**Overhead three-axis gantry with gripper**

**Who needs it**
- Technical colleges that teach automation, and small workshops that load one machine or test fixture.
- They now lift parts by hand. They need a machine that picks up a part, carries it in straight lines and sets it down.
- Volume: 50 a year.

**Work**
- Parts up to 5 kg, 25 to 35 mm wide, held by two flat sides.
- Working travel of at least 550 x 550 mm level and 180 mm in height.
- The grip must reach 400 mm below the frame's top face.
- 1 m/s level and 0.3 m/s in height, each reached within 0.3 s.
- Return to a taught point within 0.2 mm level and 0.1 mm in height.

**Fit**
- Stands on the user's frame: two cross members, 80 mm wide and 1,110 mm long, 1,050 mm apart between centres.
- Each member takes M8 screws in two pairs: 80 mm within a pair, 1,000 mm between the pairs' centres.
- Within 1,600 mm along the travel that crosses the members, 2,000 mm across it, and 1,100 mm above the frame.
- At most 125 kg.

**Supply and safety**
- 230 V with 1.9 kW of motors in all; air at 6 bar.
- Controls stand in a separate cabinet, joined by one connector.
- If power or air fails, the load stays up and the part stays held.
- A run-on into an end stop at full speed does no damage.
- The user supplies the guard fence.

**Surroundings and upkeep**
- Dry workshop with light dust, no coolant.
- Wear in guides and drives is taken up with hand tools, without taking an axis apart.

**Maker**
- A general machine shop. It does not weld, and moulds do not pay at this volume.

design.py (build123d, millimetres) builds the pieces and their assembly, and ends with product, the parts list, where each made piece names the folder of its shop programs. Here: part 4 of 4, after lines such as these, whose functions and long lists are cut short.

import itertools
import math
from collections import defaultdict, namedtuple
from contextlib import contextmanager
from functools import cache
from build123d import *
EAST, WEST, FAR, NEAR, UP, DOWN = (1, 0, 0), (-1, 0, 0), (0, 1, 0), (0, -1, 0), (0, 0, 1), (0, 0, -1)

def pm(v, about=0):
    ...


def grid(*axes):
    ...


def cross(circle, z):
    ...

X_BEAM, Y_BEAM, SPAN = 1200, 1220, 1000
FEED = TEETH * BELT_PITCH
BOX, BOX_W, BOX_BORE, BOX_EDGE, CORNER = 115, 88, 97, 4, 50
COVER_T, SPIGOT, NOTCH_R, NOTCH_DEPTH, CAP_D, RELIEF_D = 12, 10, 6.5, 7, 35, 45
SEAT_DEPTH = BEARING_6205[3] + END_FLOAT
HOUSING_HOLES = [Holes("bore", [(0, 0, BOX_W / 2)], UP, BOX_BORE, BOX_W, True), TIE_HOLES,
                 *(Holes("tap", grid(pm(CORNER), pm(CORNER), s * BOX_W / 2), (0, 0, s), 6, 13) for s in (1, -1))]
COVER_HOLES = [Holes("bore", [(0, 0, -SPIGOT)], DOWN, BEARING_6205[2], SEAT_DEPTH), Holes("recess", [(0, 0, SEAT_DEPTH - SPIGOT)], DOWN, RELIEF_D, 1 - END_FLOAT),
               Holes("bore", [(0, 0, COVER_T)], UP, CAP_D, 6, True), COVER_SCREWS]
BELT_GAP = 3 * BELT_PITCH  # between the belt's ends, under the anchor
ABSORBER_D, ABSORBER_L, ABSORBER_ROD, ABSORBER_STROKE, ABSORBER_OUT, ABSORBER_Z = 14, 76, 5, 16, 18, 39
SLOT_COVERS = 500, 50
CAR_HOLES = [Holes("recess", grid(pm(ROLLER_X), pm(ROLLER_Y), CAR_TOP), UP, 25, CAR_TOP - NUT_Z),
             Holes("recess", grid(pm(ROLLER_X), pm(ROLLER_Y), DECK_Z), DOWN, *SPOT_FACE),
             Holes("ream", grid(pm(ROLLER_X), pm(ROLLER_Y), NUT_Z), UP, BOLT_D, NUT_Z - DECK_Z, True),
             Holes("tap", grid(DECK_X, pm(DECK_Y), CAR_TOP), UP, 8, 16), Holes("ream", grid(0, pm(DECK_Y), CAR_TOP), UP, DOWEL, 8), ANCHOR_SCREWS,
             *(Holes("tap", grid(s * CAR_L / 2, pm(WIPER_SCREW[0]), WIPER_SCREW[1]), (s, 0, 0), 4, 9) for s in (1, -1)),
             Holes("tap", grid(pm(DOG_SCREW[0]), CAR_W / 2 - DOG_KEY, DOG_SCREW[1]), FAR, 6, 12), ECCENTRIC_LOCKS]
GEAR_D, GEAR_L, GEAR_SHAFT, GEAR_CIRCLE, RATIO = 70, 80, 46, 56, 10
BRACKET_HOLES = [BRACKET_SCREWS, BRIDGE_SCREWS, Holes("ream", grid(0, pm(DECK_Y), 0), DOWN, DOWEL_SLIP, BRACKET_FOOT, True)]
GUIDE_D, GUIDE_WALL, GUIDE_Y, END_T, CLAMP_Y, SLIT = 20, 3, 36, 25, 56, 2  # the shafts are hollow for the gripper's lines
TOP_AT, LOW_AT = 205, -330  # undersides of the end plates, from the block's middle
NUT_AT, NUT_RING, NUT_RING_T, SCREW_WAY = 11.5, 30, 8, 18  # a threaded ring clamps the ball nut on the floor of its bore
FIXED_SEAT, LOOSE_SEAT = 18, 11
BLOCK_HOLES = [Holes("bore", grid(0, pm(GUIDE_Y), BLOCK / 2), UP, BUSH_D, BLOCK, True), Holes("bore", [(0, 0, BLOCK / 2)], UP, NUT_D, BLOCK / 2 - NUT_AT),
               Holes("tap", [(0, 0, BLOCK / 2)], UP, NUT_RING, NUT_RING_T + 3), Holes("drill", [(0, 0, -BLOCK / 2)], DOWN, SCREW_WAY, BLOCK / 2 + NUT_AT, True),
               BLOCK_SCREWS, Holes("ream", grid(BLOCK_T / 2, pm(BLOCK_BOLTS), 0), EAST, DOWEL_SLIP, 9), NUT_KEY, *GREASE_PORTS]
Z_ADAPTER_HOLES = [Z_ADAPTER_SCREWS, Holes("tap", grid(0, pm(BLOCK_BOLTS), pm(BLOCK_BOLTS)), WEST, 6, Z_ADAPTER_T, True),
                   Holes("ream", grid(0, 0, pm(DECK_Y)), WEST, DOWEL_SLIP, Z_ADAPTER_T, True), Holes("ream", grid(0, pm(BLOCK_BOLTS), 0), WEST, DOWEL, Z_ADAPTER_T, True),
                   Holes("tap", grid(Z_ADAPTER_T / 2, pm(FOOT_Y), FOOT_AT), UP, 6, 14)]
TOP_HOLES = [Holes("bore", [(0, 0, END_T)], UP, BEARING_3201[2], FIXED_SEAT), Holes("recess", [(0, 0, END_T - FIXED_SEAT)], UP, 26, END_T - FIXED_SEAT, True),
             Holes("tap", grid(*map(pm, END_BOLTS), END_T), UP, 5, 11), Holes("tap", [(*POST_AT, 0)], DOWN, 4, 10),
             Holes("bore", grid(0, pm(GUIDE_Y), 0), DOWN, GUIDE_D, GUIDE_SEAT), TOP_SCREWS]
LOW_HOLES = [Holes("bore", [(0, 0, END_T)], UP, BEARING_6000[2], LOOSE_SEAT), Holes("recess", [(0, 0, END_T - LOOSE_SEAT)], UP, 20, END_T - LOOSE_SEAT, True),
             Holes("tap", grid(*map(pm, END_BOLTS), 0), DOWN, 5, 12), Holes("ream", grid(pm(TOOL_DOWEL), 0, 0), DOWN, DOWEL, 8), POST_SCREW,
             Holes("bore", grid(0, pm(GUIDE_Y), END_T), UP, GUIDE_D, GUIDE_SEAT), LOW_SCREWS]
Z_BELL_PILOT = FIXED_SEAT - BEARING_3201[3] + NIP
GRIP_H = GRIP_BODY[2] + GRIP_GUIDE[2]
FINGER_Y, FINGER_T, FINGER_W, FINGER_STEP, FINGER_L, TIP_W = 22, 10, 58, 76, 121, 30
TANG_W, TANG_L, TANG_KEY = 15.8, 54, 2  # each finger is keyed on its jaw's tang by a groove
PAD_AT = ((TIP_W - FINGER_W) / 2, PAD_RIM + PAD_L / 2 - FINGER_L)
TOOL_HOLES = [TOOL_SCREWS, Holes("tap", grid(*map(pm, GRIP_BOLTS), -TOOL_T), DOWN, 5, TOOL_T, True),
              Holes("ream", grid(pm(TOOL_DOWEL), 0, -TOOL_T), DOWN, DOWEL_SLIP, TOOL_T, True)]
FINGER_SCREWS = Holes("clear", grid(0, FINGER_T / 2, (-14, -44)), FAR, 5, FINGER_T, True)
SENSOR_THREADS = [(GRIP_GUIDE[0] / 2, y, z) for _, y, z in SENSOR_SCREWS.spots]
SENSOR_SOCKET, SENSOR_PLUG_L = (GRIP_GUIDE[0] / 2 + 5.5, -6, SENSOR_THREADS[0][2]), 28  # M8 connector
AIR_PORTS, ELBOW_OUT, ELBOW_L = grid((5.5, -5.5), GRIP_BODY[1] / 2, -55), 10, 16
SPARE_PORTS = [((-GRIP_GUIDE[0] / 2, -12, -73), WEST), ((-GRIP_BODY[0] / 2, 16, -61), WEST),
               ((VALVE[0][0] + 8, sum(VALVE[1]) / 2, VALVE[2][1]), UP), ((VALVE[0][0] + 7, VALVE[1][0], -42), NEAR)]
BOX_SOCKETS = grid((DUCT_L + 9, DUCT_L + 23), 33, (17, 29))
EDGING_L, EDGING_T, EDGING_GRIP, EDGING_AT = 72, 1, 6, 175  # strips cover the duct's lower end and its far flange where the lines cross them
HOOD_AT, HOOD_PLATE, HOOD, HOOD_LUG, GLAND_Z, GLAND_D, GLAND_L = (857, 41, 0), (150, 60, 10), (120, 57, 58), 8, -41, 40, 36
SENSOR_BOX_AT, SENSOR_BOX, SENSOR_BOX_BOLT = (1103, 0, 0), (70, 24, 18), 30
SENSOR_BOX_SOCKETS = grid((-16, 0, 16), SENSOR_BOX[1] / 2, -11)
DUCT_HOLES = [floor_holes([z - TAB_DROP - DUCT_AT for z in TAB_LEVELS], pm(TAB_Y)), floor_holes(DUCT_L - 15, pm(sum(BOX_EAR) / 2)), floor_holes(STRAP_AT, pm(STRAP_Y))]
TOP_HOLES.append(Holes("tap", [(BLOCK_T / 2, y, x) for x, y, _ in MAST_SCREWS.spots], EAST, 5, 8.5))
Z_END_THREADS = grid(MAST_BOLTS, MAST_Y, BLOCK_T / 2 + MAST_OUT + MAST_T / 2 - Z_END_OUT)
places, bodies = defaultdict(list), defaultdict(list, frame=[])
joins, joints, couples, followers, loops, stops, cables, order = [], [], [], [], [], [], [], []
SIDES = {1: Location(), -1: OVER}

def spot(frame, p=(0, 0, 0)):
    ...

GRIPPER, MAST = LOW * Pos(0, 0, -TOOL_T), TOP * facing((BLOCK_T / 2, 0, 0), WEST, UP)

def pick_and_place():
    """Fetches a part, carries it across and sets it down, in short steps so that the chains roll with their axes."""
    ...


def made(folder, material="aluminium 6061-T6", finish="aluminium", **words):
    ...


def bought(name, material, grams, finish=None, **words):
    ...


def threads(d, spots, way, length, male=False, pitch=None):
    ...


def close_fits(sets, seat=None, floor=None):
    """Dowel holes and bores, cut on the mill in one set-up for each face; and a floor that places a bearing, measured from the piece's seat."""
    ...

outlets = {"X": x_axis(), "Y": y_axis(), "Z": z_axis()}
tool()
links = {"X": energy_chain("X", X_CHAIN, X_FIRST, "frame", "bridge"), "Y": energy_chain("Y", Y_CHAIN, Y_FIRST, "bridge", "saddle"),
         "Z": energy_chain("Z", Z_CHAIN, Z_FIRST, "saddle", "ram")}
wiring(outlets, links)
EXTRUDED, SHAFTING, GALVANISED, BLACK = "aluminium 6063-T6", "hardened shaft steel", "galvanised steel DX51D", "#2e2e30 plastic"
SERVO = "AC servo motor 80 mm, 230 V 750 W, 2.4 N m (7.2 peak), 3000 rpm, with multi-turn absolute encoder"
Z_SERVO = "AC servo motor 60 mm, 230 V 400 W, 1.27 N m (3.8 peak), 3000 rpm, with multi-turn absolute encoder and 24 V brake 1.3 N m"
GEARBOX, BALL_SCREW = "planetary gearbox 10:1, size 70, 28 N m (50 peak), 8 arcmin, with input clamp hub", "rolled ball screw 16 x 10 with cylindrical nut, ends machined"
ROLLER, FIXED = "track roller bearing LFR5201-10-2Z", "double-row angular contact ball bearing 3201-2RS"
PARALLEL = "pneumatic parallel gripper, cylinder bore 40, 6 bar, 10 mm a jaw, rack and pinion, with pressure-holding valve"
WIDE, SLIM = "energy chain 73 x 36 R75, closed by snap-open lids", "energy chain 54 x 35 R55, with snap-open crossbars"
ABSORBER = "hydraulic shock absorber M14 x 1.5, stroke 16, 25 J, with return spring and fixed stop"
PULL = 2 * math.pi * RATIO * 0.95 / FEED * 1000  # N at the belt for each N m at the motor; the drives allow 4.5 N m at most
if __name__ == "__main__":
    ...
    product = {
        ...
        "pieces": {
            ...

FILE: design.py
            "Nut ring, thread lock": made("nut_ring", "free-cutting steel 11SMnPb30", "zinc steel", threads=threads(NUT_RING, [(0, 0, 0)], UP, NUT_RING_T, True)),
            "Guide shaft": made("guide_shaft", SHAFTING, "chrome"),
            "Top plate": made("top_plate"),
            "Lower plate": made("lower_plate"),
            "Stop post": made("stop_post"),
            "Z coupling housing": made("z_coupling_housing"),
            "Gripper adapter": made("gripper_adapter"),
            "Finger": made("finger"),
            "Near finger": made("near_finger"),
            "Finger pad": made("finger_pad", "rubber NBR", "grey rubber"),
            "Upright foot": made("upright_foot"),
            "X trough": made("x_trough", GALVANISED, "zinc steel"),
            "Y trough": made("y_trough", GALVANISED, "zinc steel"),
            "Upright": made("upright", "structural steel S355", "zinc steel"),
            "Cable duct": made("cable_duct", GALVANISED, "zinc steel"),
            "X trough bracket": made("x_trough_bracket", "aluminium 5052-H32"),
            "Y trough bracket": made("y_trough_bracket", "aluminium 5052-H32"),
            "Duct tab": made("duct_tab", "mild steel S235", "zinc steel"),
            "Chain driver": made("chain_driver", "mild steel S235", "#2e2e30 paint"),
            "Chain mast": made("chain_mast"),
            "Mast spacer": made("mast_spacer"),
            "Back plate": made("back_plate"),  # left bare for the earth lug
            "Connector plate": made("connector_plate"),
            "X belt": bought(f"toothed belt 32 AT10, polyurethane with steel cords, open length {2 * (X_BEAM + BOX) + FEED - BELT_GAP}", "TPU", 540, "#c9c9ab plastic"),
            "Y belt": bought(f"toothed belt 32 AT10, polyurethane with steel cords, open length {2 * (Y_BEAM + BOX) + FEED - BELT_GAP}", "TPU", 550, "#c9c9ab plastic"),
            "Pulley flange": bought("timing pulley flange 91 x 72 x 1.5", "steel", 29, "zinc steel"),
            "Pulley bearing inner": {"bought": "BEARING 6205"},
            "Pulley bearing outer": {"bought": "BEARING 6205"},
            "Floating bearing inner": {"bought": "BEARING 6000", "finish": "steel"},
            "Floating bearing outer": {"bought": "BEARING 6000", "finish": "steel"},
            "Fixed bearing inner": bought(FIXED, "steel", 18),
            "Fixed bearing outer": bought(FIXED, "steel", 40),
            "Track roller inner": bought(ROLLER, "steel", 22),
            "Track roller": bought(ROLLER, "steel", 44),
            "Sealing cap": bought("rubber-covered bore sealing cap 35 x 4", "rubber NBR", 6, "#dcdcde rubber"),
            "Shaft plug": bought("rubber plug for a bore of 14", "rubber NBR", 1.5, "light grey rubber"),
            "Shaft grommet": bought("rubber sleeve grommet for a bore of 14", "rubber NBR", 0.7, "black rubber"),
            "Window grommet": bought("rubber grommet for a cut-out 36 x 50 in 3 mm sheet", "rubber EPDM", 4, "light grey rubber"),
            "Edge strip": bought(f"clip-on edge protection strip for 1.5 mm sheet, {EDGING_L} long", "PVC", 1.5, "light grey plastic"),
            "Cable tie": bought("cable tie 140 x 3.6", "PA6", 0.7, BLACK, flexible=True),
            "Earth lug": bought("tinned ring cable lug M4 for the earth wire, 2.5 mm2", "copper", 1.5, "zinc steel"),
            "Toothed washer": bought("serrated lock washer DIN 6798 A 4.3", "spring steel", 0.2, "zinc steel"),
            "Shaft seal": bought("radial shaft seal 20 x 35 x 6", "rubber NBR", 7, "black rubber"),
            "Hub key": bought("parallel key DIN 6885 A 8 x 7 x 32", "steel", 13),
            "Journal key": bought("parallel key DIN 6885 A 6 x 6 x 20", "steel", 5),
            "Oil nipple": bought("funnel lube nipple M3", "steel", 0.6, "blackened steel", threads=threads(3, [(0, 0, 0)], DOWN, 6, True)),
            "Buffer": bought("polyurethane buffer 15 x 15, 90 Shore A, with M4 stud", "TPU", 6, "black rubber", threads=threads(4, [(0, 0, 0)], DOWN, 8, True)),
            "Shock absorber": bought(ABSORBER, "steel", 62, "blackened steel", threads=threads(ABSORBER_D, [(0, 0, 0)], DOWN, ABSORBER_L, True)),
            "Absorber rod": bought(ABSORBER, "steel", 6, "chrome"),
            "Absorber nut": bought("lock nut M14 x 1.5 for shock absorbers, 19 across flats", "steel", 8, "blackened steel", threads=threads(ABSORBER_D, [(0, 0, 0)], UP, 6)),
            "Grease nipple": bought("funnel grease nipple DIN 3405 A M6", "steel", 2, "zinc steel", threads=threads(6, [(0, 0, 0)], DOWN, 6, True)),
            "Deck cap": bought("soft cover cap for a bore of 25", "TPE", 1, "#c8c8cb plastic"),
            "Access plug": bought("rubber plug for a bore of 8", "rubber NBR", 0.4, "light grey rubber"),
            "Port plug": bought("blanking screw M5 with sealing ring", "steel", 2, "blackened steel", threads=threads(5, [(0, 0, 0)], DOWN, 4, True)),
            "Limit switch": bought("inductive proximity switch for slot 8, drop-in, 24 V PNP normally closed", "PA6", 12, BLACK),
            "Drive coupling": bought("backlash-free jaw coupling size 24, 60 N m, clamp hubs 20 / 20 with keyways", "aluminium", 330),
            "Line coupling": bought("line shaft jaw coupling, 60 N m, clamp hub 20 with keyway, half-shell clamp hub 45", "aluminium", 240),
            "Z coupling": bought("backlash-free jaw coupling, 12 N m, clamp hubs 10 / 14", "aluminium", 90),
            "Gearbox": bought(GEARBOX, "steel", 1250, "aluminium", threads=threads(5, cross(GEAR_CIRCLE, GEAR_L), DOWN, 10)),
            "Gearbox output": bought(GEARBOX, "steel", 550),
            "Gearbox input": bought(GEARBOX, "steel", 200),
            "Servo motor": bought(SERVO, "aluminium", 2600, "#262628 paint"),
            "Servo rotor": bought(SERVO, "steel", 800),
            "Z servo motor": bought(Z_SERVO, "aluminium", 1450, "#262628 paint"),
            "Z servo rotor": bought(Z_SERVO, "steel", 400),
            "Power plug": bought("M23 angled power plug, keyed, 8 poles, 630 V 20 A", "zinc", 120, "#262628 paint"),
            "Encoder plug": bought("M23 angled signal plug, keyed, 12 poles", "zinc", 110, "#262628 paint"),
            "Ball screw": bought(BALL_SCREW, "steel", 780, "chrome", threads=threads(12, [(0, 0, TOP_AT + END_T - FIXED_SEAT + 14)], UP, 13, True, 1)),
            "Ball nut": bought(BALL_SCREW, "steel", 130),
            "Locknut": bought("self-locking slotted nut M12 x 1", "steel", 15, "blackened steel", threads=threads(12, [(0, 0, 0)], UP, 8, pitch=1)),
            "Ball bushing": bought("linear ball bushing 20 x 32 x 45, sealed at its outer end", "steel", 100),
            "Circlip 32": bought("circlip DIN 472 32 x 1.2", "spring steel", 3, "blackened steel", flexible=True),
            "Gripper": bought(PARALLEL, "aluminium", 900, threads=threads(4, SENSOR_THREADS, WEST, 8) + threads(5, AIR_PORTS, NEAR, 6)
                              + [t for port, out in SPARE_PORTS for t in threads(5, [port], out, -5)]),
            "Elbow fitting": bought("push-in banjo elbow M5 for hose 4, with sealing ring", "brass", 6, "chrome", threads=threads(5, [(0, 0, 0)], DOWN, 5, True)),
            "Gripper jaw": bought(PARALLEL, "steel", 150, "blackened steel", threads=threads(5, [(0, FINGER_Y + TANG_KEY, z - GRIP_H - 2) for _, _, z in FINGER_SCREWS.spots], NEAR, 13)),
            "Jaw sensor": bought("twin inductive gripper sensor in its holder, open and shut, 24 V PNP", "aluminium", 30, "grey paint", threads=threads(8, [SENSOR_SOCKET], FAR, 7, True, 1)),
            "Sensor plug": bought("M8 cable connector, keyed, 5 poles", "brass", 8, BLACK, threads=threads(8, [(0, 0, 0)], UP, 8, pitch=1)),
            "Gusset": bought("die-cast angle bracket 52 x 52 x 42", "aluminium", 75),
            "Junction box": bought("sensor junction box, 24 V 4 A, three M8 inputs and an M8 trunk socket", "PA6", 220, BLACK,
                                   threads=threads(4, DUCT_HOLES[1].spots, UP, 9) + threads(8, BOX_SOCKETS, FAR, 7, True, 1)),
            "Sensor box": bought("sensor distributor, 24 V 4 A, three M8 inputs, with trunk cable", "PA6", 45, BLACK,
                                 threads=threads(4, grid(pm(SENSOR_BOX_BOLT), 0, 0), DOWN, 10) + threads(8, SENSOR_BOX_SOCKETS, FAR, 7, True, 1)),
            "Base connector": bought("heavy-duty connector size 24 B, surface housing with lever and two M40 entries; six modules, power 400 V 16 A", "aluminium", 560, "grey paint",
                                     threads=[t for s in SIDES for t in threads(GLAND_D, [(s * HOOD[0] / 2, 0, GLAND_Z)], (-s, 0, 0), 9, pitch=1.5)]),
            "Chain gland": bought("cable gland M40 x 1.5 with a sealing insert for ten lines", "PA6", 60, "grey plastic", threads=threads(GLAND_D, [(0, 0, 0)], DOWN, 8, True, 1.5)),
            "Motor gland": bought("cable gland M40 x 1.5 with a sealing insert for three lines", "PA6", 60, "grey plastic", threads=threads(GLAND_D, [(0, 0, 0)], DOWN, 8, True, 1.5)),
            "Chain link": bought(WIDE + ", link of pitch 39", "PA6-GF30", 38, BLACK),
            "Chain fixed end": bought(WIDE + ", end bracket with pins and strain-relief comb", "PA6-GF30", 55, BLACK),
            "Chain moving end": bought(WIDE + ", flange bracket with eyes and strain-relief comb", "PA6-GF30", 35, BLACK),
            "Z chain link": bought(SLIM + ", link of pitch 28", "PA6-GF30", 18, BLACK),
            "Z chain fixed end": bought(SLIM + ", end bracket with pins and strain-relief comb", "PA6-GF30", 35, BLACK),
            "Z chain moving end": bought(SLIM + ", side bracket with eyes and strain-relief comb", "PA6-GF30", 30, BLACK, threads=threads(4, Z_END_THREADS, NEAR, 9)),
            "Slot nut": bought("slot nut 8, M6, with earthing ribs", "steel", 16, "zinc steel", threads=threads(6, [(0, 0, -1)], DOWN, 9)),
            "Slot nut M8": bought("slot nut 8, M8", "steel", 15, "zinc steel", threads=threads(8, [(0, 0, -1)], DOWN, 9)),
            "Mounting nut": bought("slot nut 8, M8, with a spring clip that holds it in place", "steel", 15, "zinc steel", threads=threads(8, [(0, 0, -1)], DOWN, 9)),
            "Switch nut": bought("slot nut 8, M4", "steel", 6, "zinc steel", threads=threads(4, [(0, 0, -1)], DOWN, 7)),
            "Slot cover": bought(f"cover profile for slot 8, {SLOT_COVERS[0]} long", "PP", 7, "grey plastic", flexible=True),
            "Short slot cover": bought(f"cover profile for slot 8, {SLOT_COVERS[1]} long", "PP", 0.7, "grey plastic", flexible=True),
            "Cone set screw": bought("cone-point set screw ISO 4027 M6 x 10 with locking patch", "steel", 1.5, "blackened steel", threads=threads(6, [(0, 0, 0)], DOWN, 10, True)),
            "Set screw M4x10": {"bought": "ISO4026 M4x10"},
            "Set screw M6x10, thread lock": {"bought": "ISO4026 M6x10"},
            "Button screw M4x6, thread lock": {"bought": "ISO7380 M4x6", "finish": "zinc steel"},
            "Button screw M4x10, thread lock": {"bought": "ISO7380 M4x10", "finish": "zinc steel"},
            "Button screw M6x12, thread lock": {"bought": "ISO7380 M6x12", "finish": "zinc steel"},
            "Nut M4": {"bought": "ISO4032 M4"},
            "Nut M10, thread lock": {"bought": "ISO4035 M10"},
            "Washer M10": bought("hardened precision washer 10.5 x 20 x 2, thickness ground to +-0.01", "steel", 3.6),  # it sets its roller's height
            "Dowel 6x16": {"bought": "ISO2338 6x16"},
            "Dowel 6x28": {"bought": "ISO2338 6x28"},
            **{name: {"bought": name.split(",")[0].replace("Screw", "ISO4762")} for name in places if name.startswith("Screw")},
        },
        "bodies": bodies,
        "joins": joins,  # the pressed dowels (m6) and the ball screw's bearing seats (k5) are drawn at their nominal sizes
        "joints": joints,
        "stops": stops,
        "loops": loops,
        "couples": couples,
        "followers": followers,
        # The controller ramps X and Y at 4 m/s2, and at 8 in a quick stop, which puts 30 N m of roll on the Y carriage; Z ramps at 1.2 m/s2.
        "drives": [{"joint": "X", "by": ["Servo motor-1", "Servo rotor-1"], "rated": round(2.4 * PULL), "peak": round(4.5 * PULL), "speed": 1000},
                   {"joint": "Y", "by": ["Servo motor-2", "Servo rotor-2"], "rated": round(2.4 * PULL), "peak": round(4.5 * PULL), "speed": 1000},
                   {"joint": "Z", "by": ["Z servo motor-1", "Z servo rotor-1"], "rated": 700, "peak": 2000, "speed": 300, "brake": True},
                   {"joint": "grip", "by": ["Gripper-1", "Gripper jaw-1"], "rated": 660, "peak": 660, "speed": 50}],  # both jaws together
        # Of 330 N a jaw, 205 reach the pads; at a friction of 0.5 they hold 205 N, against 62 N from 5 kg with all axes accelerating.
        "tools": [{"on": "Finger pad-1", "at": spot(GRIPPER, (PAD_AT[0], 0, PAD_AT[1] - GRIP_H - 2)), "payload_kg": 5}],
        # The cabinet stands by itself, behind a main switch and a 16 A breaker, and feeds these rails to the base connector:
        #   motor power  three servo drives on 230 V; X and Y 4.5 A rated and 8.5 A peak in 1 mm2 (12 A), Z 2.6 A and 7.8 A in 0.5 mm2 (9 A); plugs 20 A
        #   5 V 0.3 A    each drive's encoder port
        #   24 V 4 A     the logic supply, fused at 2 A: Z brake 0.4 A, six slot switches and the jaw sensors 0.1 A
        #   air, 6 bar   a safety dump valve, then a 5/3 valve with two coils on 24 V outputs, which vents both hoses at rest
        #   earth        to the base connector's case, in each power cable to its motor's case, and by wires of their own to studs on the X trough, the Y trough and the upright;
        #                the troughs' bare brackets and ribbed slot nuts bond the beams, and its steel tabs bond the duct to the Y motor
        # The connector's six modules: one of 12 poles for the three motors and the brake, three screened ones for the encoders, one of 25 poles for the sensors, one for air.
        # X motor and encoder: X drive, two fixed cables. Y motor and encoder: Y drive, two cables in the X chain.
        # Z motor, brake and encoder: Z drive and its brake output, two cables in all three chains; the brake's pair lies in the power cable.
        # X limit and home switches: X drive's inputs, by the sensor box and its trunk cable. Y switches: Y drive's inputs, by the junction box and its trunk cable.
        # Each limit switch works its drive's overtravel inhibit, which cuts the torque toward the stop at once, without a ramp; the axis then only creeps back.
        # Z is limited by its absolute encoder.
        # Gripper: two hoses, and one cable from the jaw sensor to the controller's inputs, in all three chains and the far guide shaft.
        # The belts run open, so the gantry works behind the user's fence. Its door switch and the cabinet's two-channel stop button work a safety relay:
        # it ramps the axes down, drops the Z brake, cuts the three servos by their safe-torque-off inputs, and cuts the dump valve and both gripper coils.
        # The hoses then vent, so the jaws cannot stroke, and the gripper's pressure-holding valve keeps hold of a part.
        "cables": cables,
        "order": order,
        "show": pick_and_place(),
        "tolerances": {"Carriage": close_fits(CAR_HOLES), "Bridge bracket": close_fits(BRACKET_HOLES), "Z adapter": close_fits(Z_ADAPTER_HOLES),
                       "Guide block": close_fits(BLOCK_HOLES), "Lower plate": close_fits(LOW_HOLES), "Gripper adapter": close_fits(TOOL_HOLES),
                       "Top plate": close_fits(TOP_HOLES, (20, 0, END_T), (14.5, 0, END_T - FIXED_SEAT)),
                       "Z coupling housing": close_fits([], (20, 0, 0), (14.5, 0, -Z_BELL_PILOT)),
                       **dict.fromkeys(("Pulley housing", "Y drive housing"), close_fits(HOUSING_HOLES, *grid(-53, 0, pm(BOX_W / 2)))),
                       **dict.fromkeys(("Side cover", "Drive cover"), close_fits(COVER_HOLES[:1], (-53, 0, 0), (24, 0, SEAT_DEPTH - SPIGOT)))},
        "stands": False,
        "mounted": ["X beam-1", "X beam-2"],  # bolted to the user's frame by the mounting nuts in their undersides
        "spec": {"grams": 100000, "volts": 230, "watts": 1900},
    }
